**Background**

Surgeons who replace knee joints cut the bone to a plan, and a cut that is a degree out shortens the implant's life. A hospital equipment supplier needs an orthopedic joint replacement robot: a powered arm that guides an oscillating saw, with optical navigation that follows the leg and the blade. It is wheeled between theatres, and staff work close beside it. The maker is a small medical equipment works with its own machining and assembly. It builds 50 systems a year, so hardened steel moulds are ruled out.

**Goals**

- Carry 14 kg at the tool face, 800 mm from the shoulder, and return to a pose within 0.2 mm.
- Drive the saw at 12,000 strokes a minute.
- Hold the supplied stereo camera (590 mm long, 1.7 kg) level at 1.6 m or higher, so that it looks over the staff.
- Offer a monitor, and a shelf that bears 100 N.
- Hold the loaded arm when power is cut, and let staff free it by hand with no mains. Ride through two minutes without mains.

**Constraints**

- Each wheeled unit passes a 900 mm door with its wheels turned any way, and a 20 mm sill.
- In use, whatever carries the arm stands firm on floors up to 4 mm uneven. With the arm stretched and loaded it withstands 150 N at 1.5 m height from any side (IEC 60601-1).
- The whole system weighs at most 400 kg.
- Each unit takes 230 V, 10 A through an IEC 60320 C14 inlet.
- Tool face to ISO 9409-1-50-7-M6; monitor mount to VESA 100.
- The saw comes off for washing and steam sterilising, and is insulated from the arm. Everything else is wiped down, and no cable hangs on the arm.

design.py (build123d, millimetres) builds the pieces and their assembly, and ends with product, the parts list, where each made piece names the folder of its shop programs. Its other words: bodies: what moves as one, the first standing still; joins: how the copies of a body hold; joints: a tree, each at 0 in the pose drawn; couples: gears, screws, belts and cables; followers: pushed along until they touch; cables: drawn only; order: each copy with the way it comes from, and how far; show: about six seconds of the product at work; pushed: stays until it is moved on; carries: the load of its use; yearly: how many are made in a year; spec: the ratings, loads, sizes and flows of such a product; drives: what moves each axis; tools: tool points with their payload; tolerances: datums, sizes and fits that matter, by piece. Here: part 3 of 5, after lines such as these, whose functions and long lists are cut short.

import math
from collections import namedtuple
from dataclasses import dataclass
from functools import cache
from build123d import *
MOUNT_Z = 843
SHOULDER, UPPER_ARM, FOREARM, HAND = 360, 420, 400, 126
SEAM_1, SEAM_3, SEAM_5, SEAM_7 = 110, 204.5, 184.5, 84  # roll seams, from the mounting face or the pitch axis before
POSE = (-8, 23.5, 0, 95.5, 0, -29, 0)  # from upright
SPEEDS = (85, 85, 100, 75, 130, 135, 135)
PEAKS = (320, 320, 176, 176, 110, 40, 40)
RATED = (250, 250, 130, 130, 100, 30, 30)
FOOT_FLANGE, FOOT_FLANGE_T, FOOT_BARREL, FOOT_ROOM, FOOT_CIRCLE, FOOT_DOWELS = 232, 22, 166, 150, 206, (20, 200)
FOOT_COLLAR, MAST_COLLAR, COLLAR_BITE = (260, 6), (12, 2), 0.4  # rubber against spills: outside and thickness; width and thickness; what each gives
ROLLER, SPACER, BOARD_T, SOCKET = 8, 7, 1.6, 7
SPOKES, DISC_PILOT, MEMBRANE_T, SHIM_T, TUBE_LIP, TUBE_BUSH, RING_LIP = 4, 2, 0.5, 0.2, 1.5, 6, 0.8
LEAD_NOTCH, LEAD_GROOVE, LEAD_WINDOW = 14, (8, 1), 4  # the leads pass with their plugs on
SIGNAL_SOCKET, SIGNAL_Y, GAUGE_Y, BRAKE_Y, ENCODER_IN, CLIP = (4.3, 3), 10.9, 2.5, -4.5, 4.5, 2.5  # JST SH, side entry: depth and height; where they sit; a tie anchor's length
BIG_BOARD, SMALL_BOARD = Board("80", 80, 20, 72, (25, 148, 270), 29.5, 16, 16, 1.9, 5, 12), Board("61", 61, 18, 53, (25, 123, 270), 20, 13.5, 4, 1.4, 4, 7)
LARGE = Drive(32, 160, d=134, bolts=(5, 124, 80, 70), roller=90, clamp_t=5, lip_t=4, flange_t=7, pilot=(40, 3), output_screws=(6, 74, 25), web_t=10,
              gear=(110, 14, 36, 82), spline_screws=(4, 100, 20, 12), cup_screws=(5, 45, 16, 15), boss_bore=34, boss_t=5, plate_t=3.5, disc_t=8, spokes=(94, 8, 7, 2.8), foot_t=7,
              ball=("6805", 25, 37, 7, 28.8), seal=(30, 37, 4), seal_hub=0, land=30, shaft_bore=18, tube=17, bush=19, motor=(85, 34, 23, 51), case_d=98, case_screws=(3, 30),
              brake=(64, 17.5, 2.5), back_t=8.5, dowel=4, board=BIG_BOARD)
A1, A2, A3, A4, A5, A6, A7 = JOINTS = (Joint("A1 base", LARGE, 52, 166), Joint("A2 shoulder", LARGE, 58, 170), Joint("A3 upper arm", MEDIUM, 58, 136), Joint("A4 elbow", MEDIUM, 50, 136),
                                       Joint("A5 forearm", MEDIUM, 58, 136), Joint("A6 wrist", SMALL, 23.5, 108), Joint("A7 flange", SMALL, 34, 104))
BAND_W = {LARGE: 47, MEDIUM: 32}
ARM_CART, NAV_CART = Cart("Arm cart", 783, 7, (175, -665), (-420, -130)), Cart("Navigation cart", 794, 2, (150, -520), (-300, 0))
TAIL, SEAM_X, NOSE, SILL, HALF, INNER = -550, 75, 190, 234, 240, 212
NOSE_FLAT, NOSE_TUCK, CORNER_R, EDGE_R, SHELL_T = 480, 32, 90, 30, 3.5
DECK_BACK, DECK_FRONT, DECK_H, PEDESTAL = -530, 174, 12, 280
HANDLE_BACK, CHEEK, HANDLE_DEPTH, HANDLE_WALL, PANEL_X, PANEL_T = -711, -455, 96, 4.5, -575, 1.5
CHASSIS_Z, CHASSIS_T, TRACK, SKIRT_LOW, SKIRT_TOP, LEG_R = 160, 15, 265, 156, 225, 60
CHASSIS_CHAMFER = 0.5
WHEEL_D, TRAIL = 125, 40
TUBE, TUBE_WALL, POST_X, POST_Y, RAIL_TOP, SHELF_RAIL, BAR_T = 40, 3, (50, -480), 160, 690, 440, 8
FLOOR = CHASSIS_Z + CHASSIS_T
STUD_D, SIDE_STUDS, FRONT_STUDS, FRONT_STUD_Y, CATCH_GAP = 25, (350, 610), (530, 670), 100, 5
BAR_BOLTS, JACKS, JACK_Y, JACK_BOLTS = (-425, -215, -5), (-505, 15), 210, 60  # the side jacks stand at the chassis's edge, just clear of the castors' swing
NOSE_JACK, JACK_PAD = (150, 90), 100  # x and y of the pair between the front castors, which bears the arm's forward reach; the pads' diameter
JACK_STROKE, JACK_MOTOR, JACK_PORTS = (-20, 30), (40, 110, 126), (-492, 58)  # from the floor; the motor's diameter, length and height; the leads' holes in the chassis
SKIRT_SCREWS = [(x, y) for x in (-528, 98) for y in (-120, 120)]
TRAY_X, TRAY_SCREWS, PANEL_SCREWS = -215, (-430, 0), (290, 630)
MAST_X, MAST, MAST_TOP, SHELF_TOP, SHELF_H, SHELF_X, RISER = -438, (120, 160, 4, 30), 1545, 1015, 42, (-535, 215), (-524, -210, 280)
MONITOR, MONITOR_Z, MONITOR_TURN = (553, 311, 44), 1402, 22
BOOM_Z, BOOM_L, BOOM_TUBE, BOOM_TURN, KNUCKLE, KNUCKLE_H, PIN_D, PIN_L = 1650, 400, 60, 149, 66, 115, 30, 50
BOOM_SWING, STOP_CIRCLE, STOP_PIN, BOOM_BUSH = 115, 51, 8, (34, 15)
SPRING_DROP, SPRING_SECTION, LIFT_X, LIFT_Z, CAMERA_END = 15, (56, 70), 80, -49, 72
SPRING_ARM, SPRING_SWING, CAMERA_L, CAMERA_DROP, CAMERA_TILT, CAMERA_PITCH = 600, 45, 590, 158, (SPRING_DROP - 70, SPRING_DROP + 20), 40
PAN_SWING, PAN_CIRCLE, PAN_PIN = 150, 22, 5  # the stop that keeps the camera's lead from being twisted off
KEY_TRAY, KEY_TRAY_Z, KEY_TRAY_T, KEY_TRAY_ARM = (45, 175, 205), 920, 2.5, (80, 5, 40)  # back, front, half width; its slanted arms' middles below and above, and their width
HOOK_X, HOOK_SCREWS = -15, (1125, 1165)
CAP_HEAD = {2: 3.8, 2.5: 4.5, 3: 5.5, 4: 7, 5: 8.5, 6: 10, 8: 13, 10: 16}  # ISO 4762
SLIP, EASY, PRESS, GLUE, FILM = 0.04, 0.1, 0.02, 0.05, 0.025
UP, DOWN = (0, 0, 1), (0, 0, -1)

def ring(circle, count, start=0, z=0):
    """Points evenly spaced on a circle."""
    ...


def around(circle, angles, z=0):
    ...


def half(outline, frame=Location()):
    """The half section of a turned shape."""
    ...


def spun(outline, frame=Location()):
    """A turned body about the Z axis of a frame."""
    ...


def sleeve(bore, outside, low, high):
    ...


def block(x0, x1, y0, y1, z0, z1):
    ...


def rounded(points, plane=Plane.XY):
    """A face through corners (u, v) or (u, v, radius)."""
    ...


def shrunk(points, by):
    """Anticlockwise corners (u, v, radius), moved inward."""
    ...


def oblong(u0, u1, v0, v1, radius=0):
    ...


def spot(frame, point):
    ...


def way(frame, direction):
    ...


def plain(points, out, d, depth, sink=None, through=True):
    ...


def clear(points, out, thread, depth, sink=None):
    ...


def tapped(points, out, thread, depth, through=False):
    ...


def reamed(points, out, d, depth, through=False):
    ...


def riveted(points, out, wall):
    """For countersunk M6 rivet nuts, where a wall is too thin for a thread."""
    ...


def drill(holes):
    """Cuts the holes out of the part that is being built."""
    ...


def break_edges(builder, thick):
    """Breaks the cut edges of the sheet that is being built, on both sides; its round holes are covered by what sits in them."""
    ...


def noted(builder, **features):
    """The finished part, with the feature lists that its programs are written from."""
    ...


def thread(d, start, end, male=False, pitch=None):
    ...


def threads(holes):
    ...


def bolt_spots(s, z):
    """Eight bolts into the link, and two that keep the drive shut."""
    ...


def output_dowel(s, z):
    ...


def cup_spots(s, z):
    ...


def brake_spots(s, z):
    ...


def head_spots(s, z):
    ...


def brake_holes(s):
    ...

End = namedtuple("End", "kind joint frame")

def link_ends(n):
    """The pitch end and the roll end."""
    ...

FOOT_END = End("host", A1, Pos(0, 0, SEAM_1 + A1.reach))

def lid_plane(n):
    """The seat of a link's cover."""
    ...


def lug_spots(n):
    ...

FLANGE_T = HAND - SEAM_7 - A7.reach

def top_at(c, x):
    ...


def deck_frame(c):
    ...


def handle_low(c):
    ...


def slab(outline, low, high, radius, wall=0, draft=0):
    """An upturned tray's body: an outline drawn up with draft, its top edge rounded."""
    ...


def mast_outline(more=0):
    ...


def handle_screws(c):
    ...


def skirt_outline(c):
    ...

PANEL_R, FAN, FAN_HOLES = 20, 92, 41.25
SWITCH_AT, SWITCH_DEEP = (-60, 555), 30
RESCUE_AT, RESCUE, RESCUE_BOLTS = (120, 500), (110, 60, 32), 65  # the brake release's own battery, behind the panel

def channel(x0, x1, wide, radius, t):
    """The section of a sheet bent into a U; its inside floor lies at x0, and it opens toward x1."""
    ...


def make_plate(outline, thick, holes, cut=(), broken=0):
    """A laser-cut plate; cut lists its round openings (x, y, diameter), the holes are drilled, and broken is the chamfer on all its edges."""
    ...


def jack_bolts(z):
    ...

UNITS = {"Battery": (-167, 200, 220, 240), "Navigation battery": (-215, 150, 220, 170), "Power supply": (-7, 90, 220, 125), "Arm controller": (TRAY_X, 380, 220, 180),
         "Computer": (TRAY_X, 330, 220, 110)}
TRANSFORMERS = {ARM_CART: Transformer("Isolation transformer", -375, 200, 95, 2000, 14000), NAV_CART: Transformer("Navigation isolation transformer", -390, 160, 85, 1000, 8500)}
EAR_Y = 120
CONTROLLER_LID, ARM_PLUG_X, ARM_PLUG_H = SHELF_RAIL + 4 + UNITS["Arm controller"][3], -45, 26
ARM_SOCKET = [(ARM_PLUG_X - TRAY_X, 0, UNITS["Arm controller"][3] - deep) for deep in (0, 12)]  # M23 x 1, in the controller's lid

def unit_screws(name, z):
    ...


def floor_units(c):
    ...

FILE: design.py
def make_chassis(c):
    t = CHASSIS_T
    holes = (tapped([(x, y, t) for x in c.castors for y in (-TRACK, TRACK)], UP, 12, t, True) + tapped([(x, y, t) for x in BAR_BOLTS for y in (-POST_Y, POST_Y)], UP, 10, t, True)
             + tapped([(TRANSFORMERS[c].x, 0, t)] + (jack_bolts(t) if c is ARM_CART else ballast_screws(t)), UP, 8, t, True)
             + tapped([p for name in floor_units(c) for p in unit_screws(name, t)] + [(*p, t) for p in SKIRT_SCREWS + [CHASSIS_EARTH]], UP, 6, t, True))
    return make_plate(shrunk(skirt_outline(c), 14), t, holes, [(x, 0, 24) for x in JACK_PORTS if c is ARM_CART], CHASSIS_CHAMFER)


CHASSIS_EARTH = (-480, 90)
BALLAST, BALLAST_COUNT = (-130, 50, -120, 120), 4  # plates on the navigation cart's chassis, against tipping: x from, to; y from, to


def ballast_screws(z):
    return [((BALLAST[0] + BALLAST[1]) / 2, y, z) for y in (-80, 80)]


def make_ballast_plate():
    return make_plate(oblong(*BALLAST, 6), CHASSIS_T, clear(ballast_screws(CHASSIS_T), UP, 8, CHASSIS_T))


def make_foot_bar():
    return make_plate(oblong(POST_X[1] - 26, POST_X[0] + 26, -26, 26, 4), BAR_T, [], [(x, 0, 12) for x in BAR_BOLTS])


def make_tray():
    holes = riveted(unit_screws("Computer", 4), UP, 4)
    return make_plate(oblong(POST_X[1] + 26, POST_X[0] - 26, -POST_Y - 18, POST_Y + 18, 6), 4, holes, [(x, y, 7) for x in TRAY_SCREWS for y in (-POST_Y, POST_Y)] + [(0, 0, 32)])


COLUMN_D, COLUMN_WALL, COLUMN_PLATE_T, ARM_PLATE_T = 130, 6, 10, 20
COLUMN_L = MOUNT_Z - ARM_PLATE_T - RAIL_TOP - COLUMN_PLATE_T


def make_column_plate():
    return make_plate(oblong(-100, POST_X[0] + 22, -POST_Y - 14, POST_Y + 14, 6), COLUMN_PLATE_T, [], [(0, 0, 80)])


def make_arm_plate():
    r, t = FOOT_FLANGE / 2, ARM_PLATE_T
    return make_plate(oblong(-r, r, -r, r, r), t, tapped(ring(FOOT_CIRCLE, 4, 45, t), UP, 10, t, True) + reamed(around(FOOT_CIRCLE, FOOT_DOWELS, t), UP, 6 - PRESS, t, True), [(0, 0, 100)])


def make_column():
    with BuildPart() as part:
        revolve(half(sleeve(COLUMN_D - 2 * COLUMN_WALL, COLUMN_D, 0, COLUMN_L)))
    return part.part


def make_tube(low, high, holes=(), section=(TUBE, TUBE, TUBE_WALL, 5)):
    """A length of box section along Z."""
    wide, deep, wall, radius = section
    with BuildPart() as part:
        with BuildSketch(Plane.XY.offset(low)):
            RectangleRounded(wide, deep, radius)
            RectangleRounded(wide - 2 * wall, deep - 2 * wall, radius - wall, mode=Mode.SUBTRACT)
        extrude(amount=high - low)
        if holes:
            drill(holes)
    return noted(part, section=section, span=(low, high), holes=holes)


def wall_holes(levels, out, d):
    """For screws that clamp one wall of a tube; their heads pass through the other."""
    out = Vector(out)
    points = lambda side: [out * side * TUBE / 2 + Vector(0, 0, z) for z in levels]
    return clear(points(1), out, d, TUBE_WALL) + plain(points(-1), -out, CAP_HEAD[d] + 2, TUBE_WALL)


def make_front_post():
    return make_tube(FLOOR + BAR_T, RAIL_TOP, plain([(0, TUBE / 2, z) for z in SIDE_STUDS], (0, 1, 0), 12, TUBE_WALL))


def make_rear_post(c, side):
    holes = (wall_holes(SIDE_STUDS, (0, side, 0), 6) + riveted([(-TUBE / 2, 0, z) for z in PANEL_SCREWS], (-1, 0, 0), TUBE_WALL)
             + wall_holes([p.Z for p in handle_screws(c)[:2]], (-1, 0, 0), 8))
    return make_tube(FLOOR + BAR_T, handle_low(c) + 66, holes)


MAST_BOLTS = (-430, -360)
RAIL_SPAN = (POST_X[1] + TUBE / 2, POST_X[0] - TUBE / 2)


def make_top_rail(c):
    holes = wall_holes(c.studs, (-1, 0, 0), 6) + wall_holes(MAST_BOLTS if c is NAV_CART else (), (-1, 0, 0), 8)
    return make_tube(*RAIL_SPAN, holes)


def make_tray_rail():
    return make_tube(*RAIL_SPAN, riveted([(-TUBE / 2, 0, x) for x in TRAY_SCREWS], (-1, 0, 0), TUBE_WALL))


def make_cross_rail():
    return make_tube(TUBE / 2 - POST_Y, POST_Y - TUBE / 2, wall_holes((-FRONT_STUD_Y, FRONT_STUD_Y), (1, 0, 0), 6))


SIDE_STUD, FRONT_STUD = HALF - SHELL_T - POST_Y - TUBE / 2, NOSE - SHELL_T - POST_X[0] - TUBE / 2


def deck_stud(c, k):
    return top_at(c, c.studs[k]) + (DECK_H - SHELL_T) / math.cos(math.radians(c.slope)) - RAIL_TOP, c.slope


def make_stud(length, slope=0):
    """A post that is cemented behind a shell and takes its screw or ball stud."""
    holes = tapped([(0, 0, 0)], DOWN, 6, 17)
    with BuildPart() as part:
        Cylinder(STUD_D / 2, length + 5, align=(Align.CENTER, Align.CENTER, Align.MIN))
        split(bisect_by=Plane(Pos(0, 0, length) * Rot(0, slope, 0)), keep=Keep.BOTTOM)
        drill(holes)
    return noted(part, length=length, slope=slope, holes=holes)


# ---------------------------------------------------------------- the navigation cart's mast, shelf and boom
MAST_PLATE_T, SHELF_PLATE_T, RISER_TOP_T, RISER_SCREWS, RISER_RIBS = 15, 6, 9, (870, 960), (-40, 40)
SHELF_SEAT = SHELF_TOP - SHELL_T - SHELF_PLATE_T
SHELF_SCREWS = [(x, y) for x in (-440, -285) for y in (-100, 100)]


def make_mast_foot():
    x0, x1, x2 = POST_X[1] - 30, POST_X[1] + 24, MAST_BOLTS[1] + 20
    outline = [(x0, -125, 5), (x1, -125, 5), (x1, -178, 5), (x2, -178, 5), (x2, 178, 5), (x1, 178, 5), (x1, 125, 5), (x0, 125, 5)]
    return make_plate(outline, MAST_PLATE_T, tapped([(x, y, MAST_PLATE_T) for x in MAST_BOLTS for y in (-POST_Y, POST_Y)], UP, 8, MAST_PLATE_T, True), [(MAST_X + 15, 0, 60)])


MAST_OUTLET = (MAST[0] / 2, 0, MONITOR_Z - 90)


def hook_screws(off):
    return [(HOOK_X, MAST[1] / 2 + off, z) for z in HOOK_SCREWS]


def mast_nuts():
    """For the shelf's riser, the cable hook and the monitor's mount"""
    return (riveted([(-MAST[0] / 2, y, z) for y in RISER_RIBS for z in RISER_SCREWS], (-1, 0, 0), MAST[2]) + riveted(hook_screws(0), (0, 1, 0), MAST[2])
            + [h for side in (1, -1) for h in riveted([(15, side * MAST[1] / 2, MONITOR_Z + z) for z in (-22, 22)], (0, side, 0), MAST[2])])


def make_mast():
    return make_tube(RAIL_TOP + MAST_PLATE_T, MAST_TOP, mast_nuts() + plain([MAST_OUTLET], (1, 0, 0), 20, MAST[2]), MAST)


def make_mast_collar():
    """It grips the mast and is bonded round its opening, on the shelf and on the deck"""
    with BuildPart() as part:
        with BuildSketch():
            add(rounded(mast_outline(MAST_COLLAR[0])))
            add(rounded(mast_outline(-COLLAR_BITE)), mode=Mode.SUBTRACT)
        extrude(amount=MAST_COLLAR[1])
    return part.part


def make_mast_cap():
    return make_plate(mast_outline(), MAST_PLATE_T, [], [(0, 0, 40.6)])


CLIP_GROOVE = (28.6, PIN_L + 1.2, PIN_L + 2.8)  # DIN 471 for a shaft of 30


def make_boom_post():
    low = MAST_TOP + MAST_PLATE_T - BOOM_Z
    outline = [(16, PIN_L + 7), (PIN_D - 0.06, PIN_L + 7, 1), (PIN_D - 0.06, -1), (80, -1, 2), (80, low), (40, low), (40, low - 8, 0.5), (16, low - 8)]
    holes = reamed(around(STOP_CIRCLE, [180], -1), UP, STOP_PIN - PRESS, 22)  # for the stop pin
    with BuildPart() as part:
        revolve(half(outline))
        revolve(half(sleeve(CLIP_GROOVE[0], PIN_D + 1, *CLIP_GROOVE[1:])), mode=Mode.SUBTRACT)
        drill(holes)
    return noted(part, outline=outline, holes=holes, groove=CLIP_GROOVE)


def make_circlip():
    with BuildPart() as part:
        with BuildSketch():
            with Locations((-0.6, 0)):
                Circle(CLIP_GROOVE[0] / 2 + 2.9)
            with Locations((CLIP_GROOVE[0] / 2 + 2.4, 3.6), (CLIP_GROOVE[0] / 2 + 2.4, -3.6)):
                Circle(2.5)
                Circle(1, mode=Mode.SUBTRACT)
            Circle(CLIP_GROOVE[0] / 2, mode=Mode.SUBTRACT)
            Rectangle(PIN_D, 2.4, align=(Align.MIN, Align.CENTER), mode=Mode.SUBTRACT)
        extrude(amount=1.5)
    return part.part


BOOM_MID, KNUCKLE_ROOM = KNUCKLE_H - 3 - BOOM_TUBE / 2, 44
STOP_SLOT, STOP_ARC = STOP_PIN + 1, BOOM_SWING - math.degrees(1 / STOP_CIRCLE)  # the stop pin's track under each knuckle

def knuckle_outline():
    r = KNUCKLE / 2
    return [(-r, -r, r - 1), (r, -r, 2), (r, r, 2), (-r, r, r - 1)]


def stop_track(circle=STOP_CIRCLE, arc=STOP_ARC, slot=STOP_SLOT):
    with BuildSketch(mode=Mode.PRIVATE) as track:
        SlotArc(Edge.make_three_point_arc(*around(circle, (-arc, 0, arc))), slot)
    return track.face()


def make_knuckle():
    holes = plain([(KNUCKLE / 2, 0, BOOM_MID)], (1, 0, 0), 20, 15) + tapped([(KNUCKLE / 2, 0, PIN_L / 2)], (1, 0, 0), 8, 16.5, True)  # the cable's way and the brake screw
    with BuildPart() as part:
        extrude(rounded(knuckle_outline()), KNUCKLE_H)
        revolve(half([(0, 0), (BOOM_BUSH[0], 0), (BOOM_BUSH[0], PIN_L), (KNUCKLE_ROOM, PIN_L), (KNUCKLE_ROOM, KNUCKLE_H), (0, KNUCKLE_H)]), mode=Mode.SUBTRACT)
        extrude(stop_track(), STOP_SLOT, dir=UP, mode=Mode.SUBTRACT)
        drill(holes)
    return noted(part, holes=holes)


def make_knuckle_plug():
    ribs = [p for z in (-2, -5, -8) for p in ((KNUCKLE_ROOM - 3, z), (KNUCKLE_ROOM + 0.08, z), (KNUCKLE_ROOM + 0.08, z - 1), (KNUCKLE_ROOM - 3, z - 2))]
    with BuildPart() as part:  # its ribs are drawn as the bore has bent them
        revolve(half([(0, 2.5), (KNUCKLE_ROOM + 6, 2.5, 1.5), (KNUCKLE_ROOM + 6, 0), (KNUCKLE_ROOM - 3, 0), *ribs, (KNUCKLE_ROOM - 6, -10), (KNUCKLE_ROOM - 6, 0), (0, 0)]))
    return part.part


def make_boom():
    return make_tube(KNUCKLE / 2, BOOM_L - KNUCKLE / 2, section=(BOOM_TUBE, BOOM_TUBE, 4, 8))


RISER_AT, RISER_WALL, RISER_LEAN = Pos(0, 0, SHELF_SEAT), 5.5, 0.18


def riser_form(wall=0, low=-235, high=0):
    back, front, wide = RISER
    at = lambda tuck: oblong(back + tuck / 8, front - tuck, tuck / 3 - wide / 2, wide / 2 - tuck / 3, 55)
    return Solid.make_loft([rounded(shrunk(at(-RISER_LEAN * z), wall), Plane.XY.offset(z)).outer_wire() for z in (low, high)])


def riser_room():
    """What lies under the deck, the hollow, and the two windows in the top; two ribs bear on the mast"""
    wall = MAST_X - MAST[0] / 2
    windows = [oblong(wall + MAST[0] + 20, RISER[1] - 18, -82, 82, 30), [(x + MAST_X, y, r) for x, y, r in mast_outline(2)]]
    hollow = riser_form(RISER_WALL, high=-RISER_TOP_T).cut(*[block(-600, wall, y - 7, y + 7, RISER_SCREWS[0] - SHELF_SEAT - 14, 0) for y in RISER_RIBS])
    return [block(-700, 0, -300, 300, -100, DECK_H + 1).moved(RISER_AT.inverse() * deck_frame(NAV_CART)), hollow, *[Solid.extrude(rounded(w), (0, 0, -RISER_TOP_T)) for w in windows]]


def riser_screws():
    return [Vector(RISER[0] + RISER_LEAN * (SHELF_SEAT - z) / 8, y, z - SHELF_SEAT) for y in RISER_RIBS for z in RISER_SCREWS]


def make_shelf_riser():
    holes = tapped(SHELF_SCREWS, UP, 6, RISER_TOP_T, True) + clear(riser_screws(), (-1, 0, 0), 6, 26, (13.8, None))
    with BuildPart() as part:
        add(riser_form())
        add(riser_room(), mode=Mode.SUBTRACT)
        drill(holes)
    return noted(part, holes=holes)


def shelf_form(wall=0):
    back, front = SHELF_X
    return slab([(back, -165, 70), (front, -HALF - 25, 150), (front, HALF + 25, 150), (back, 165, 70)], SHELF_TOP - SHELF_H - 8, SHELF_TOP, 10, wall, 3)


def shelf_opening():
    return [(x + MAST_X, y, r) for x, y, r in mast_outline(1)]


def make_shelf():
    with BuildPart() as part:
        add(shelf_form())
        add(shelf_form(SHELL_T), mode=Mode.SUBTRACT)
        add(block(-900, 400, -400, 400, SHELF_TOP - SHELF_H, SHELF_TOP + 1), mode=Mode.INTERSECT)
        extrude(rounded(shelf_opening()), SHELF_TOP + 1, mode=Mode.SUBTRACT)
    return part.part


def make_shelf_plate():
    back, notch, front = MAST_X - 30, MAST_X + MAST[0] / 2 + 3, SHELF_X[1] - 70
    outline = [(back, -140, 8), (front, -190, 80), (front, 190, 80), (back, 140, 8), (back, 84, 5), (notch, 84, 30), (notch, -84, 30), (back, -84, 5)]
    holes = clear([(x, y, SHELF_PLATE_T) for x, y in SHELF_SCREWS], UP, 6, SHELF_PLATE_T, (13.8, None)) + tapped(key_tray_screws(0), DOWN, 4, SHELF_PLATE_T, True)
    return make_plate(outline, SHELF_PLATE_T, holes)


KEY_TRAY_BEND, KEY_TRAY_TAB, KEY_TRAY_UPRIGHT = 3, 50, 12  # the tabs under the shelf


def key_tray_screws(z):
    return [(KEY_TRAY_ARM[1] + x, side * (KEY_TRAY[2] - KEY_TRAY_TAB + 12), z) for side in (1, -1) for x in (-10, 10)]


def make_keyboard_tray():
    (back, front, wide), (foot, head, arm), t, r = KEY_TRAY, KEY_TRAY_ARM, KEY_TRAY_T, KEY_TRAY_BEND
    low, high, tab = KEY_TRAY_Z, SHELF_SEAT, wide - KEY_TRAY_TAB
    side = [(wide, low, r + t), (wide, high, r + t), (tab, high, 0), (tab, high - t, 0), (wide - t, high - t, r), (wide - t, low + t, r)]
    edge = [(foot, low), (foot, low + KEY_TRAY_UPRIGHT), (head, high - KEY_TRAY_UPRIGHT), (head, high)]
    with BuildPart() as part:
        extrude(rounded(side + [(-y, z, r) for y, z, r in side[::-1]], Plane.YZ), front, both=True)
        extrude(rounded([(x + arm / 2, z) for x, z in edge] + [(x - arm / 2, z) for x, z in edge[::-1]], Plane.XZ), wide, both=True, mode=Mode.INTERSECT)
        extrude(rounded(key_tray_floor(), Plane.XY.offset(low)), t)
        break_edges(part, t)
        drill(clear(key_tray_screws(high), UP, 4, t))
    return part.part


def key_tray_floor():
    back, front, wide = KEY_TRAY
    return oblong(back, front, KEY_TRAY_UPRIGHT - wide, wide - KEY_TRAY_UPRIGHT, 10)


# ---------------------------------------------------------------- the carts' bought units
LOCK_T, LUG_T, LUG_END = 0.7, 1, (20, 0, 3.3)  # the earth terminals


def make_earth_lug():
    with BuildPart() as part:
        with BuildSketch(Plane.XY.offset(LOCK_T)):
            Circle(6)
            Rectangle(LUG_END[0], 4, align=(Align.MIN, Align.CENTER))
            Circle(3.2, mode=Mode.SUBTRACT)
        extrude(amount=LUG_T)
        with BuildSketch(Plane(LUG_END, z_dir=(-1, 0, 0))):
            Circle(2.5)
        extrude(amount=10)
    return part.part


def make_grommet(bore, hole, wall):
    """A flange on Z = 0, and a lip behind the wall."""
    with BuildPart() as part:
        revolve(half([(bore, 1.5), (hole + 5, 1.5, 0.5), (hole + 5, 0), (hole + 0.3, 0), (hole + 0.3, -wall), (hole + 1.2, -wall), (hole - 0.6, -wall - 1.5), (bore, -wall - 1.5)]))
    return part.part


def make_castor_stem():
    with BuildPart() as part:
        revolve(half([(0, CHASSIS_Z + 18), (12, CHASSIS_Z + 18, 0.6), (12, CHASSIS_Z), (44, CHASSIS_Z), (44, 152), (14, 152), (14, 126), (20, 126), (20, 122), (0, 122)]))
    return part.part


def make_castor_fork():
    with BuildPart() as part:
        extrude(rounded([(-TRAIL - 58, 30, 28), (22, 30, 28), (22, 136), (-TRAIL - 58, 128, 56)], Plane.XZ), 15, both=True)
        extrude(rounded([(-TRAIL - 92, 96, 3), (-TRAIL - 20, 106), (-TRAIL - 20, 118), (-TRAIL - 92, 104, 3)], Plane.XZ), 13, both=True)  # the brake's pedal
        revolve(half([(0, 152), (54, 152, 2), (54, 128, 2), (0, 128)]))
        revolve(half([(0, 152), (14.06, 152), (14.06, 126.05), (20.2, 126.05), (20.2, 121.9), (0, 121.9)]), mode=Mode.SUBTRACT)
        drill(plain([(-TRAIL, 15, WHEEL_D / 2)], (0, 1, 0), 12.06, 30))
    return part.part


def make_castor_wheel():
    side = [(12, 15.1), (30, 15.1), (30, 17), (WHEEL_D, 17, 3), (WHEEL_D, 39, 5), (96, 39), (96, 37), (92, 37), (88, 42), (0, 44)]
    with BuildPart() as part:
        revolve(half(side + [(p[0], -p[1], *p[2:]) for p in side[::-1]]))
    return part.part


JACK_COLLAR, JACK_GUIDE = (100, 120), 18


def make_jack_body():
    (d, long, level), (low, high) = JACK_MOTOR, (z + end for z, end in zip(JACK_COLLAR, JACK_STROKE))
    with BuildPart() as part:
        extrude(rounded(oblong(-JACK_BOLTS - 12, JACK_BOLTS + 12, -25, 25, 10), Plane.XY.offset(CHASSIS_Z - 8)), 8)
        revolve(half(sleeve(0, 44, low - JACK_GUIDE, CHASSIS_Z)))
        add(Solid.make_cylinder(d / 2, long, Plane((0, 0, level), z_dir=(0, 1, 0))))
        add(spun([(0, 0), (20, 0), (20, 26), (8, 26), (8, 38), (26, 40, 1), (26, 48, 2), (0, 48)], Pos(0, 0, level) * Rot(90, 0, 0)))
        revolve(half([(0, low - JACK_GUIDE), (20.06, low - JACK_GUIDE), (20.06, low), (28.06, low), (28.06, high), (0, high)]), mode=Mode.SUBTRACT)
        drill(clear([(x, 0, CHASSIS_Z) for x in (-JACK_BOLTS, JACK_BOLTS)], UP, 8, 8))
    return part.part


def make_jack_foot():
    low, high = JACK_COLLAR
    with BuildPart() as part:
        revolve(half([(0, 0), (JACK_PAD, 0, 1), (JACK_PAD, 12, 4), (20, 16), (20, low), (28, low), (28, high, 1), (0, high)]))
    return part.part


def make_unit(name):
    _, length, wide, high = UNITS[name]
    with BuildPart() as part:
        extrude(rounded(oblong(-length / 2, length / 2, -wide / 2, wide / 2, 4)), high)
        extrude(rounded(oblong(-length / 2, length / 2, -EAR_Y - 9, EAR_Y + 9, 4)), 2)
        drill(clear([p - Vector(UNITS[name][0], 0, 0) for p in unit_screws(name, 2)], UP, 6, 2))
        if name == "Arm controller":
            drill(plain(ARM_SOCKET[:1], UP, 23, 12))
    return part.part


def make_arm_plug():
    with BuildPart() as part:
        revolve(half([(0, -10), (23, -10, 0.6), (23, 0), (28, 0), (28, 16, 1), (20, 16), (16, ARM_PLUG_H), (0, ARM_PLUG_H)]))
    return part.part


def make_transformer(c):
    r, high = TRANSFORMERS[c].d / 2, TRANSFORMERS[c].high
    with BuildPart() as part:
        revolve(rounded([(4.5, 0), (r, 0, 14), (r, high, 14), (24, high, 8), (20, 66), (4.5, 66)], Plane.XZ))
    return part.part


def make_stop_button():
    with BuildPart() as part:
        revolve(half([(0, 30), (26, 29), (40, 24), (40, 19), (24, 16), (24, 8), (30, 8, 1), (30, 0), (22, 0), (22, -40), (0, -40)]))
    return part.part


def make_turn_switch():
    with BuildPart() as part:
        revolve(half([(0, 9), (22, 9, 1), (22, 4), (29, 4, 1), (29, 0), (22, 0), (22, -SWITCH_DEEP), (0, -SWITCH_DEEP)]))
        extrude(rounded(oblong(-10, 10, -2.5, 2.5, 2), Plane.XY.offset(9)), 12)
    return part.part


def make_shrouded_button():
    with BuildPart() as part:
        revolve(half([(0, 6), (19, 6, 0.5), (19, 3), (24, 3), (24, 12), (29, 12, 1), (29, 0), (22, 0), (22, -SWITCH_DEEP), (0, -SWITCH_DEEP)]))
    return part.part


def rescue_bolts(z):
    return [(k * RESCUE_BOLTS, 0, z) for k in (-1, 1)]


def make_rescue_battery():
    long, wide, deep = RESCUE
    with BuildPart() as part:
        extrude(rounded(oblong(-long / 2, long / 2, -wide / 2, wide / 2, 4), Plane.XY.offset(-PANEL_T)), deep, dir=DOWN)
        extrude(rounded(oblong(-RESCUE_BOLTS - 9, RESCUE_BOLTS + 9, -15, 15, 4), Plane.XY.offset(-PANEL_T)), 2, dir=DOWN)
        drill(clear(rescue_bolts(-PANEL_T), UP, 6, 2))
    return part.part


def make_panel_socket():
    with BuildPart() as part:
        revolve(half([(0, 32), (11, 32), (17, 20), (17, 3), (27, 3, 1), (27, 0), (22, 0), (22, -22), (0, -22)]))
    return part.part


INLET_HOLES = tapped([(0, y, -PANEL_T) for y in (-20, 20)], UP, 3, 5, True)
FAN_THREADS = tapped([(k * FAN_HOLES, k * FAN_HOLES, -PANEL_T) for k in (-1, 1)], UP, 4, 10)


def make_mains_inlet():
    with BuildPart() as part:  # IEC 60320 C14, with the cord's plug in it
        extrude(rounded(oblong(-24, 24, -14, 14, 2), Plane.XY.offset(-48)), 50)
        extrude(rounded(oblong(-28, 28, -25, 25, 4), Plane.XY.offset(-PANEL_T - 5)), 5)
        extrude(rounded(oblong(-20, -2, -11, 11, 3)), 34)
        drill(INLET_HOLES)
    return part.part


def make_fan():
    with BuildPart() as part:
        with BuildSketch(Plane.XY.offset(-PANEL_T)):
            RectangleRounded(FAN, FAN, 5)
            Circle(FAN / 2 - 2, mode=Mode.SUBTRACT)
            Circle(17)
            with PolarLocations(30, 4, 45):
                Rectangle(32, 8)
        extrude(amount=-25)
        drill(FAN_THREADS)
    return part.part


def make_nut(d, flats, thick):
    with BuildPart() as part:
        with BuildSketch():
            RegularPolygon(flats / 2, 6, major_radius=False)
            Circle(d / 2, mode=Mode.SUBTRACT)
        extrude(amount=thick)
    return part.part


def make_pad(length, wide, thick):
    """The status panel and the keyboard."""
    with BuildPart() as part:
        extrude(rounded(oblong(-length / 2, length / 2, -wide / 2, wide / 2, 8)), thick)
    return part.part


def make_mouse():
    with BuildPart() as part:
        add(slab(oblong(-55, 55, -31, 31, 29), 0, 32, 24))
    return part.part


def make_cable_hook():
    low, high = HOOK_SCREWS[0] - 18, HOOK_SCREWS[1] + 10
    section = [(0, high), (0, low), (46, low, 14), (46, low + 62, 2), (41, low + 62, 2), (41, low + 5, 9), (4, low + 5, 4), (4, high)]
    with BuildPart() as part:
        extrude(rounded([(y + MAST[1] / 2, *rest) for y, *rest in section], Plane.YZ.offset(HOOK_X)), 13, both=True)
        add(block(HOOK_X - 6, HOOK_X + 6, MAST[1] / 2 + 20, MAST[1], low + 10, high), mode=Mode.SUBTRACT)
        drill(clear(hook_screws(4), (0, 1, 0), 6, 4))
    return part.part


def make_pedal():
    with BuildPart() as part:
        extrude(rounded(oblong(-110, 110, -80, 80, 20)), 14)
        extrude(rounded([(-95, 13), (25, 13), (25, 46, 8), (-95, 26, 5)], Plane.XZ), 42, both=True)
        with Locations((75, -45, 14), (75, 45, 14)):
            Cylinder(14, 12, align=(Align.CENTER, Align.CENTER, Align.MIN))
    return part.part


MOUNT_PIN, VESA_X = MAST[0] / 2 + 55, 34
VESA = [(VESA_X, y, z) for y in (-50, 50) for z in (-50, 50)]  # VESA 100


def make_mount_clamp():
    wide = MAST[1] / 2
    with BuildPart() as part:
        extrude(rounded(channel(MAST[0] / 2, 0, wide + 4, MAST[3] - 1, 4)), 36, both=True)
        add([block(MAST[0] / 2 + 2, MOUNT_PIN + 10, -11, 11, z, z + 12) for z in (-36, 24)])
        with Locations((MOUNT_PIN, 0)):
            Cylinder(6, 60)
        drill(clear([(15, wide + 4, z) for z in (-22, 22)], (0, 1, 0), 6, 2 * wide + 8))
    return part.part


def make_mount_head():
    with BuildPart() as part:
        Cylinder(13, 48)
        add([block(0, VESA_X - 2, -10, 10, -24, 24), block(VESA_X - 3, VESA_X, -60, 60, -60, 60)])
        Cylinder(6.02, 48, mode=Mode.SUBTRACT)
        drill(clear(VESA, (1, 0, 0), 4, 3))
    return part.part


def make_monitor():
    wide, high, deep = MONITOR
    with BuildPart() as part:
        extrude(rounded(oblong(-wide / 2 - 12, wide / 2 + 12, -high / 2 - 24, high / 2 + 10, 14), Plane.YZ.offset(VESA_X)), deep)
        chamfer(part.edges().group_by(Axis.X)[0], 12)
        add(block(VESA_X + deep - 2, VESA_X + deep, -wide / 2 - 1.5, wide / 2 + 1.5, -high / 2 - 1.5, high / 2 + 1.5), mode=Mode.SUBTRACT)
        drill(tapped(VESA, (-1, 0, 0), 4, 9))
    return part.part


def make_screen():
    wide, high, deep = MONITOR
    with BuildPart() as part:
        add(block(VESA_X + deep - 2, VESA_X + deep, -wide / 2, wide / 2, -high / 2, high / 2))
    return part.part


def cross_pin(x, z):
    return Solid.make_cylinder(8, 48, Plane((x, -24, z), z_dir=(0, 1, 0)))


def make_spring_arm_head():
    wide, high = SPRING_SECTION
    with BuildPart() as part:
        revolve(half([(0, -1), (64, -1, 2), (64, LIFT_Z - 12, 4), (0, LIFT_Z - 12)]))
        extrude(rounded([(0, -2), (LIFT_X - 7, -2), (LIFT_X - 28, LIFT_Z + 26), (LIFT_X - 28, LIFT_Z - 27), (0, LIFT_Z - 10)], Plane.XZ), wide / 2, both=True)
        add(Solid.make_cylinder(high / 2 + 0.5, 2 * wide, Plane((LIFT_X, -wide, LIFT_Z), z_dir=(0, 1, 0))), mode=Mode.SUBTRACT)
        extrude(rounded(oblong(20, LIFT_X + 11.9, LIFT_Z - 11.9, LIFT_Z + 11.9, 11.9), Plane.XZ), 17.95, both=True)
        add([cross_pin(LIFT_X, LIFT_Z), spun([(0, -2), (22, -2), (22, 12, 3), (0, 12)], Pos(LIFT_X - 20, 0, 0))])  # the knob sets the spring
        revolve(half([(0, -2), (PIN_D - 0.06, -2), (PIN_D - 0.06, PIN_L + 7, 1), (0, PIN_L + 7)]))
        add(spun(sleeve(0, STOP_PIN, -5, STOP_PIN - 1), Pos(-STOP_CIRCLE / 2, 0, 0)))
        revolve(half(sleeve(CLIP_GROOVE[0], PIN_D + 1, PIN_L + 0.9, PIN_L + 2.5)), mode=Mode.SUBTRACT)
    return part.part


def make_spring_arm():
    (wide, high), end = SPRING_SECTION, SPRING_ARM - 62
    r, apex = high / 2, 12 / math.sin(math.radians(SPRING_SWING))  # the notch's flanks meet the head's tongue at both ends of the swing
    with BuildPart() as part:
        extrude(rounded([(-r, -r, r), (end - 40, -r), (end, -14), (end, 14), (end - 40, r), (-r, r, r)], Plane.XZ), wide / 2, both=True)
        fillet(part.edges().group_by(Axis.Y)[0] + part.edges().group_by(Axis.Y)[-1], 6)
        extrude(rounded([(apex, 0), *[(apex - high, side * high * math.tan(math.radians(SPRING_SWING))) for side in (1, -1)]], Plane.XZ), 18, both=True, mode=Mode.SUBTRACT)
        extrude(rounded(oblong(end - 20, SPRING_ARM + 14, -12, 12, 11), Plane.XZ), 17.95, both=True)
        drill(plain([(0, wide / 2, 0), (SPRING_ARM, wide / 2, 0)], (0, 1, 0), 16.04, wide))
    return part.part


PAN_Z, PITCH_Z = 30 - CAMERA_DROP, 17 - CAMERA_DROP


def make_spring_arm_end():
    """Its slot's floor stops the tilt before the camera meets the arm, and a bridge over the slot stops it the other way; a curved track ends the pan"""
    dip, rise = math.radians(CAMERA_TILT[1] - SPRING_DROP), math.radians(SPRING_DROP - CAMERA_TILT[0])
    flank = [(12 / math.sin(rise) - z / math.tan(rise), z) for z in (30, 16)]
    with BuildPart() as part:
        revolve(half([(0, 30), (64, 30, 6), (64, -40), (44, -60), (44, PAN_Z, 3), (20.04, PAN_Z), (20.04, PAN_Z + 24), (28.2, PAN_Z + 24), (28.2, PAN_Z + 30.1), (0, PAN_Z + 30.1)]))
        add(block(-40, 40, -18, 18, -32 * math.tan(dip) - 12 / math.cos(dip), 40), mode=Mode.SUBTRACT)
        add(cross_pin(0, 0))
        extrude(rounded(flank + [(16, 16), (16, 30)], Plane.XZ), 18, both=True)
        extrude(Pos(0, 0, PAN_Z + 30) * stop_track(PAN_CIRCLE, PAN_SWING, PAN_PIN + SLIP), PAN_PIN, dir=UP, mode=Mode.SUBTRACT)
    return part.part


CAMERA_SCREWS = [(x, 0, -CAMERA_DROP) for x in (-42, 42)]


def make_camera_swivel():
    """Its wings stop the camera's pitch, and its pin the pan"""
    reach = (PITCH_Z + CAMERA_DROP) / math.sin(math.radians(CAMERA_PITCH))
    with BuildPart() as part:
        revolve(half([(0, PAN_Z + 30), (28, PAN_Z + 30), (28, PAN_Z + 24), (20, PAN_Z + 24), (20, PAN_Z - 0.05), (26, PAN_Z - 0.05), (26, PAN_Z - 3), (14, PAN_Z - 3), (14, PITCH_Z), (0, PITCH_Z)]))
        add(block(-8, 8, -reach, reach, PITCH_Z, PITCH_Z + 4))
        add(spun(sleeve(0, PAN_PIN, 0, PAN_PIN - 1), Pos(PAN_CIRCLE / 2, 0, PAN_Z + 30)))
        with Locations((0, 0, PITCH_Z)):
            Cylinder(10, 28, rotation=(0, 90, 0))
            Cylinder(4.02, 28, rotation=(0, 90, 0), mode=Mode.SUBTRACT)
    return part.part


def make_camera_cradle():
    """It aims the camera up and down, about the bar's length"""
    with BuildPart() as part:
        extrude(rounded(oblong(-50, 50, -12, 12, 8), Plane.XY.offset(-CAMERA_DROP)), 4)
        for x in (-18, 18):
            extrude(rounded([(-9, 4 - CAMERA_DROP), (9, 4 - CAMERA_DROP), (9, PITCH_Z + 9, 8), (-9, PITCH_Z + 9, 8)], Plane.YZ.offset(x)), 4, both=True)
        with Locations((0, 0, PITCH_Z)):
            Cylinder(4, 36, rotation=(0, 90, 0))
        drill(clear(CAMERA_SCREWS, DOWN, 4, 4))
    return part.part


CAMERA_MID = Pos(0, 0, -CAMERA_DROP - 52)


def camera_bar():
    """It tapers from the middle to the two lenses."""
    side = [(-120, 52, 300), (-CAMERA_L / 2, 35, 30), (-CAMERA_L / 2, -35, 30), (-120, -52, 300)]
    bar = Solid.extrude(rounded(side + [(-x, -z, r) for x, z, r in side], Plane.XZ.offset(50)), (0, 100, 0))
    return bar.fillet(12, bar.edges().group_by(Axis.Y)[0] + bar.edges().group_by(Axis.Y)[-1])


def make_camera():
    with BuildPart() as part:
        add((camera_bar() & block(CAMERA_END - CAMERA_L / 2, CAMERA_L / 2 - CAMERA_END, -60, 60, -60, 60)).moved(CAMERA_MID))
        drill(tapped(CAMERA_SCREWS, UP, 4, 8))
    return part.part


def make_camera_lens_hood():
    with BuildPart() as part:
        add(camera_bar() & block(CAMERA_L / 2 - CAMERA_END, CAMERA_L, -60, 60, -60, 60))
        with Locations(((CAMERA_L - CAMERA_END) / 2 - 4, -50, 0)):
            Cylinder(20, 10, rotation=(90, 0, 0), mode=Mode.SUBTRACT)
    return part.part


# ---------------------------------------------------------------- the bill of pieces, their places, joins and order
PIECES, PLACES, BODIES = {}, {}, {"cart": []}
JOINS, HINGES, COUPLES, DRIVES, CABLES, ORDER = [], [], [], [], [], []
AL7075, AL6061, A356, CRMO, S235, SS304, SS420 = ("aluminium 7075-T6", "aluminium 6061-T6", "aluminium A356", "alloy steel 42CrMo4", "mild steel S235", "stainless steel 304", "stainless steel 420")
NBR, EPDM = "rubber NBR", "rubber EPDM"
WHITE, GREY, SLATE = "#ececee paint", "#a3aaad paint", "#66757f paint"
WORLD = Location()


def made(name, material, finish, **more):
    PIECES[name] = {"folder": name.lower().replace(",", "").replace(" ", "_"), "material": material, "finish": finish, **more}
    return name


def bought(name, what, grams=0, finish="steel", material="steel", **more):
    PIECES[name] = {"bought": what, **({"grams": grams, "finish": finish, "material": material} if grams else {}), **more}
    return name


def place(name, body, *frames):
    """Sets copies of a piece down, and gives their names."""
    have = PLACES.setdefault(name, [])
    names = [f"{name}-{len(have) + k + 1}" for k in range(len(frames))]
    have += frames
    BODIES.setdefault(body, []).extend(names)
    return names


def copies(name, part):
    return [frame * part for frame in PLACES[name]]


def join(how, some, others):
    """Each of some to the one other, or pair by pair."""
    JOINS.extend([a, b, how] for a, b in zip(some, others * len(some)))


def step(names, frame=WORLD, side=UP, travel=60, then=()):
    """One step of the order; "then" lists further moves of the way out."""
    if then:
        return {"put": names, "path": [list(way(frame, move)) for move in (Vector(side) * travel, *then)]}
    return {"put": names, "from": list(way(frame, side)), "travel": travel}


def group(name, members):
    ORDER.append({"group": name, "steps": members})
    return ["@" + name]


def standing(frame, points, out):
    return [frame * Plane(p, z_dir=out).location for p in points]


def screws(body, frame, points, out, d, length, button=False, travel=0, then=()):
    """Places screws, and gives the step that drives them. They are class 12.9 in the arm and A4-80 in the saw, with a thread lock that also seals."""
    name = bought(f"{'Button screw' if button else 'Screw'} M{d}x{length}", f"{'ISO7380' if button else 'ISO4762'} M{d}x{length}")
    return step(place(name, body, *standing(frame, points, out)), frame, out, travel or length + 2, then)


def sunk_screws(body, frame, points, out, d, length):
    name = bought(f"Countersunk screw M{d}x{length}", f"ISO10642 M{d}x{length}")
    return step(place(name, body, *standing(frame, [Vector(p) - Vector(out) * 0.2 for p in points], out)), frame, out, length + 3)


def dowels(body, frame, points, d, length, into):
    names = place(bought(f"Dowel {d}x{length}", f"ISO2338 {d}x{length}"), body, *standing(frame, points, UP))
    join("press", names, into)
    return step(names, frame, UP, length)


def rivet_nuts(body, frame, holes, into):
    nut = bought("Rivet nut M6", "countersunk steel rivet nut M6, 9 x 13 as set", 3, "zinc steel", threads=[thread(6, (0, 0, -5), (0, 0, -13))])
    names = place(nut, body, *[frame * Plane(h.at, z_dir=h.out).location for h in holes])
    join("crimp", names, into)
    return [step([name], frame, h.out, 15) for name, h in zip(names, holes)]


def hinge(name, on, moves, frame, axis=UP, **more):
    HINGES.append({"name": name, "type": "hinge", "on": on, "moves": moves, "at": list(frame.position), "axis": list(way(frame, axis)), **more})


def cable(d, *legs, finish="black rubber", bend=3.2):
    """A cable along legs (body, frame, corner, corner, ...), its corners rounded to so many diameters."""
    points = [(leg[0], spot(leg[1], p)) for leg in legs for p in leg[2:]]
    ways = [(b[1] - a[1]).normalized() for a, b in zip(points, points[1:])]
    through = [(*points[0], ways[0])]
    for k, (body, p) in enumerate(points[1:-1]):
        leg = min(bend * d * math.tan(math.radians(ways[k].get_angle(ways[k + 1])) / 2), (p - through[-1][1]).length, (points[k + 2][1] - p).length)
        through += [(body, p - ways[k] * leg, ways[k]), (body, p + ways[k + 1] * leg, ways[k + 1])]
    through.append((*points[-1], ways[-1]))
    through = [t for k, t in enumerate(through) if not k or (t[1] - through[k - 1][1]).length > 0.3]
    CABLES.append({"d": d, "finish": finish, "through": [[body, list(p), list(w)] for body, p, w in through]})


BEARING_GRAMS = {"6800": 5.5, "6803": 8, "6804": 18, "6805": 22}


def ball_bearing(number, inner_body, outer_body, frame):
    # With C3 clearance, since both rings are pressed. Balls and seals are not drawn
    return [place(bought(f"Bearing {number} {part} ring", f"BEARING {number} 2RS C3", BEARING_GRAMS[number] / 2, material="bearing steel 100Cr6"), body, frame)[0]
            for part, body in (("inner", inner_body), ("outer", outer_body))]


GRAMS = {32: dict(roller=130, spline=400, cup=90, wave=260, stator=480, rotor=130, brake=270, hub=13, bush=2.4), 25: dict(roller=100, spline=190, cup=50, wave=130, stator=270, rotor=70, brake=140, hub=11, bush=2.1),
         17: dict(roller=80, spline=60, cup=16, wave=35, stator=75, rotor=22, brake=55, hub=8, bush=0.9)}
# Wound for the axes' top speeds: 2280, 3490 and 2720 rpm take 41, 40 and 37 V. Through a gear of 75 % the joints' peak torques take 15.6, 13.3 and 3.4 A.
MOTORS = {32: "2.3 N m 0.17 N m/A 2400 rpm 580 W", 25: "1.25 N m 0.11 N m/A 3600 rpm 470 W", 17: "0.35 N m 0.13 N m/A 3000 rpm 110 W"}


def wire_drive(s, body, F):
    """The inner leads loop out to the rim, and are plugged in from there once the board is on."""
    b, out, root, level = s.board, s.case_d / 2 - 2, (s.brake[0] + s.motor[0] - 3) / 4, s.z_board + SIGNAL_SOCKET[1] / 2
    mouth, groove = b.wire + SIGNAL_SOCKET[0] / 2, (s.case_d - LEAD_GROOVE[1]) / 2
    for y in (-b.lead, 0, b.lead):
        cable(b.lead, (body, F, (root, y, s.z_joint + 2), (root, y, s.z_joint - 3), (out, y, s.z_back + 4), (out, y, s.z_board + 2.5), (b.wire + 2.5, y, s.z_board + 2.5)), finish="orange plastic")
    for y in (-0.5, 0.5):
        cable(0.9, (body, F, (-s.brake[0] / 2, y - 1, s.z_wall + 5), (-out, y - 1, s.z_wall + 5), (-out, y + BRAKE_Y, level), (-mouth, y + BRAKE_Y, level)), finish="red plastic")
    cable(0.3, (body, F, (-groove, GAUGE_Y, s.z_disc - s.disc_t - 0.3), (-groove, GAUGE_Y, level), (-mouth, GAUGE_Y, level)), finish="grey plastic")  # flat and shielded
    cable(0.3, (body, F, (0, s.ball[1] / 2 + 14, s.z_back - 1.5), (0, b.d / 2, s.z_back - 1.5), (0, b.d / 2, level), (0, b.d / 2 - ENCODER_IN + SIGNAL_SOCKET[0] / 2, level)), finish="grey plastic")


def build_drive(k, fixed, turning, F, O):
    """Drive k as a group: its housing on one body in frame F, its output on the next body in frame O."""
    joint = JOINTS[k]
    s, rotor_body = joint.drive, joint.name + " rotor"
    n, grams, b = s.size, GRAMS[s.size], s.board
    own = lambda name, material, finish, body, frame: place(made(f"{name} {n}", material, finish), body, frame)
    buy = lambda name, what, mass, body, frame, *look, **more: place(bought(f"{name} {n}", what, mass, *look, **more), body, frame)
    roller = f"crossed roller bearing RA{s.roller}08, {s.roller} x {s.roller_d} x 8, sealed"
    gear = f"strain wave gear set size {n}, {s.ratio}:1, hollow short cup"
    motor = f"frameless servo motor {s.motor[0]} x {s.motor[2]}, 48 V {MOTORS[n]}"
    holder = f"spring-applied brake 24 V {s.brake[2]} N m"

    cap, gear_case = own("Bearing cap", AL7075, "aluminium", fixed, F), own("Gear housing", AL7075, "aluminium", fixed, F)
    outer, inner = buy("Roller bearing outer ring", roller, grams["roller"] / 2, fixed, F), buy("Roller bearing inner ring", roller, grams["roller"] / 2, turning, O)
    flange, clamp, tube = own("Output flange", AL7075, "aluminium", turning, O), own("Clamp ring", AL7075, "aluminium", turning, O), own("Centre tube", SS304, "stainless steel", turning, O)
    spline, cup, wave = buy("Circular spline", gear, grams["spline"], turning, O), buy("Flexspline", gear, grams["cup"], fixed, F), buy("Wave generator", gear, grams["wave"], rotor_body, F)
    plate, disc = own("Flexspline plate", CRMO, "blackened steel", fixed, F), own("Torque disc", CRMO, "blackened steel", fixed, F)
    gauge = buy("Strain gauge bridge", f"strain gauge torque sensor bridge 1 kOhm on a foil ring, shielded and coated, size {n}", 1, fixed, F, "#c8822a plastic", "polyimide")
    membrane = own("Grease membrane", NBR, "black rubber", fixed, F * Pos(0, 0, s.z_disc))
    seal = buy("Shaft seal", "shaft seal {} x {} x {} FKM".format(*s.seal), 2, fixed, F, "black rubber", "rubber FKM")
    case, back = own("Motor housing", AL7075, "aluminium", fixed, F), own("Brake housing", AL7075, "aluminium", fixed, F)
    stator, rotor = buy("Stator", motor, grams["stator"], fixed, F, "copper"), buy("Rotor", motor, grams["rotor"], rotor_body, F)
    shaft = own("Motor shaft", CRMO, "blackened steel", rotor_body, F)
    bush = buy("Tube bush", f"PTFE-lined plain bush {s.tube} x {s.bush} x {TUBE_BUSH}", grams["bush"], rotor_body, F)
    front_ball, rear_ball = ball_bearing(s.ball[0], rotor_body, turning, F * Pos(0, 0, s.z_gear + 1.5)), ball_bearing(s.ball[0], rotor_body, fixed, F * Pos(0, 0, s.z_wall - s.ball[3]))
    brake = buy("Brake", holder, grams["brake"], fixed, F, "blackened steel", threads=threads(brake_holes(s)))
    lining, hub = buy("Brake disc", holder, grams["brake"] // 12, rotor_body, F), buy("Brake hub", holder, grams["hub"], rotor_body, F)
    shim = buy("Bearing shim", f"steel shim ring {SHIM_T} for a bore of {s.ball[2]}, picked from a set to leave 0.05 of end play", 0.3, fixed, F)
    fast = buy("Motor encoder ring", f"magnetic motor encoder ring, bore {s.ball[1]}", 5, rotor_body, F, "blackened steel")
    slow = buy("Output encoder ring", f"absolute magnetic output encoder ring, bore {s.tube}", 7, turning, O, "blackened steel")
    head = buy("Encoder head", f"dual magnetic encoder read head 3.3 V SSI with two opposed sensors a ring, size {n}", 4, fixed, F, "black plastic", "PBT")
    spacers = place(bought("Board spacer", "brass spacer 2.7 x 5 x 7", 1, "brass", "brass"), fixed, *standing(F, around(b.circle, b.spacers, s.z_board), UP))
    B = F * Pos(0, 0, s.z_board) * Rot(180, 0, 0)
    board = place(made(f"Drive board {b.name}", "FR4", "green plastic"), fixed, B)
    outer_face, inner_face, middle = B * Pos(0, 0, BOARD_T) * Rot(0, 0, 180), F * Pos(0, 0, s.z_board), b.mouth + SOCKET / 2
    socket = lambda name, what, mass, *frames: place(bought(name, what, mass, "white plastic", "PA6"), fixed, *frames)
    signal = lambda ways, *frames: socket(f"Signal socket {ways}", f"keyed {ways}-way side-entry board socket with plug, JST SH", 0.2, *frames)
    sockets = (socket("Bus socket", "keyed two-pole 30 A board socket with plug, 10 x 5", 1.5, *[outer_face * Pos(x, 0, 0) for x in (-middle, middle)])
               + signal(b.ways, *[outer_face * Pos(x, b.signal_y, 0) for x in (-middle, middle)])
               + place(bought("Tie anchor", "solder-down cable tie anchor with its tie", 0.3, "nickel", "brass"), fixed, *[outer_face * Pos(x, 0, 0) for x in (CLIP - b.mouth, b.mouth + SOCKET + CLIP)]))
    leads = (socket("Lead socket", "keyed three-pole 20 A side-entry board socket with plug for the motor leads", 0.5, inner_face * Pos(b.wire, 0, 0))
             + signal(4, inner_face * Pos(-b.wire, GAUGE_Y, 0)) + signal(2, inner_face * Pos(-b.wire, BRAKE_Y, 0)) + signal(6, inner_face * Pos(0, b.d / 2 - ENCODER_IN, 0) * Rot(0, 0, 90)))

    join("glue", stator + rotor + gauge + fast + slow, case + shaft + disc + shaft + tube)
    join("glue", wave + hub, shaft)  # retaining compound; the flats take the torque
    join("glue", membrane, disc)
    join("press", front_ball[:1] + rear_ball[:1] + bush, shaft)
    join("press", tube + seal + front_ball[1:] + rear_ball[1:], flange + disc + flange + back)
    join("solder", sockets + leads, board)
    pad = place(bought("Thermal pad", "self-adhesive thermal pad 6 W/mK", 9, "grey plastic", "rubber"), fixed, F * Pos(0, 0, s.z_board)) if b is BIG_BOARD else []
    join("glue", pad, back)
    front, rear = (lambda names, travel=60: step(names, F, UP, travel)), (lambda names, travel=60: step(names, F, DOWN, travel))
    output = group(joint.name + " output", [
        rear(cap), rear(outer + inner), rear(gear_case), rear(flange, 80), front(clamp), screws(turning, O, ring(s.output_screws[1], 2, 90, 1.3 - s.clamp_t), UP, 2, 6),
        dowels(turning, O, output_dowel(s, -s.clamp_t - 5), s.dowel, 4 * s.dowel, flange), rear(front_ball), rear(spline),
        screws(turning, O, ring(s.spline_screws[1], s.spline_screws[3], 0, s.z_gear - s.gear[1]), DOWN, s.spline_screws[0], s.spline_screws[2]), rear(tube, 80)])
    sensor = group(joint.name + " torque sensor", [
        front(disc), rear(gauge), rear(seal), front(membrane), front(cup), front(plate),
        *[screws(fixed, F, cup_spots(s, s.z_disc + s.boss_t + s.plate_t)[j::3], UP, s.cup_screws[0], s.cup_screws[2]) for j in range(3)]])
    spindle, wound = group(joint.name + " spindle", [front(shaft), rear(bush, 10), rear(rotor, 80), rear(hub)]), group(joint.name + " stator", [front(case), front(stator)])
    card = group(joint.name + " board", [front(board), rear(sockets), front(leads)])
    whole = group(joint.name + " drive", [
        front(back), front(shim), front(rear_ball), front(brake + lining), screws(fixed, F, brake_spots(s, s.z_wall - 3), DOWN, 2, 6), front(spindle), front(wound, 120),
        screws(fixed, F, ring(s.case_circle, 4, 45, s.z_back), DOWN, *s.case_screws), front(sensor, 80), front(wave), front(output, 160),
        screws(fixed, F, bolt_spots(s, s.z_brim)[8:], UP, s.bolts[0], s.bolts[3]), rear(fast), rear(slow), rear(head), screws(fixed, F, head_spots(s, s.z_back - 3), DOWN, 2, 6),
        rear(spacers + pad), rear(card), screws(fixed, F, around(b.circle, b.spacers, s.z_board - BOARD_T), DOWN, 2.5, 12)])

    wire_drive(s, fixed, F)
    hinge(rotor_body, fixed, rotor_body, F)
    COUPLES.append({"follows": rotor_body, "drive": joint.name, "ratio": (s.ratio + 1) * (-1 if joint in (A4, A6) else 1), "between": wave + spline, "unit": True})
    DRIVES.append({"joint": joint.name, "by": stator + rotor, "rated": RATED[k], "peak": PEAKS[k], "speed": SPEEDS[k], "brake": True})
    return whole

def arm_frames():
    """Where the foot, the six links and the tool flange lie, and each joint's axis."""
    lying = lambda along, dome: Plane((0, 0, 0), (0, 0, along), (0, dome, 0)).location
    foot = Pos(0, 0, MOUNT_Z)
    one = foot * Rot(0, 0, POSE[0]) * Pos(0, 0, SHOULDER)
    two = one * Rot(0, POSE[1], 0)
    three = two * Rot(0, 0, POSE[2]) * Pos(0, 0, UPPER_ARM)
    four = three * Rot(0, POSE[3], 0)
    five = four * Rot(0, 0, POSE[4]) * Pos(0, 0, FOREARM)
    six = five * Rot(0, POSE[5], 0)
    seven = six * Rot(0, 0, POSE[6]) * Pos(0, 0, SEAM_7 + A7.reach)
    links = [foot, one * lying(-1, -1), two * lying(1, 1), three * lying(-1, 1), four * lying(1, -1), five * lying(-1, -1), six * lying(1, -1), seven]
    return links, [foot * Pos(0, 0, SEAM_1 + BAND_W[LARGE]), one, two * Pos(0, 0, SEAM_3), three, four * Pos(0, 0, SEAM_5), five, six * Pos(0, 0, SEAM_7)]


LINK_AT, AXIS_AT = arm_frames()
TOOL_AT = LINK_AT[7] * Pos(0, 0, FLANGE_T)
LINK_BODY = ["cart", *[f"link {n}" for n in range(1, 8)]]
LINK_NAME = ["Foot", "Shoulder link", "Upper arm link", "Elbow link", "Forearm link", "Wrist link", "Wrist housing", "Tool flange"]
SEATS = [(FOOT_END, link_ends(1)[1]), (link_ends(1)[0], link_ends(2)[0]), (link_ends(2)[1], link_ends(3)[1]), (link_ends(3)[0], link_ends(4)[0]), (link_ends(4)[1], link_ends(5)[1]),
         (link_ends(6)[0], link_ends(5)[0]), (link_ends(6)[1], End("web", A7, WORLD))]
SIDES = [(0, 1), (1, 2), (2, 3), (3, 4), (4, 5), (6, 5), (6, 7)]  # the link that holds each drive, and the link on its output
FIXED_AT = [LINK_AT[a] * seat[0].frame for (a, _), seat in zip(SIDES, SEATS)]
OUTPUT_AT = [LINK_AT[b] * seat[1].frame for (_, b), seat in zip(SIDES, SEATS)]


def cover(n):
    """Places a link's cover, and gives the steps that fit it."""
    lid = LINK_AT[n] * lid_plane(n).location
    shell = place(made(LINK_NAME[n].replace(" link", "") + " cover", "PA12", WHITE), LINK_BODY[n], LINK_AT[n])
    return [step(shell, lid), screws(LINK_BODY[n], lid, [(x, y, 3) for x, y in lug_spots(n)], UP, 3, 8, travel=35)]
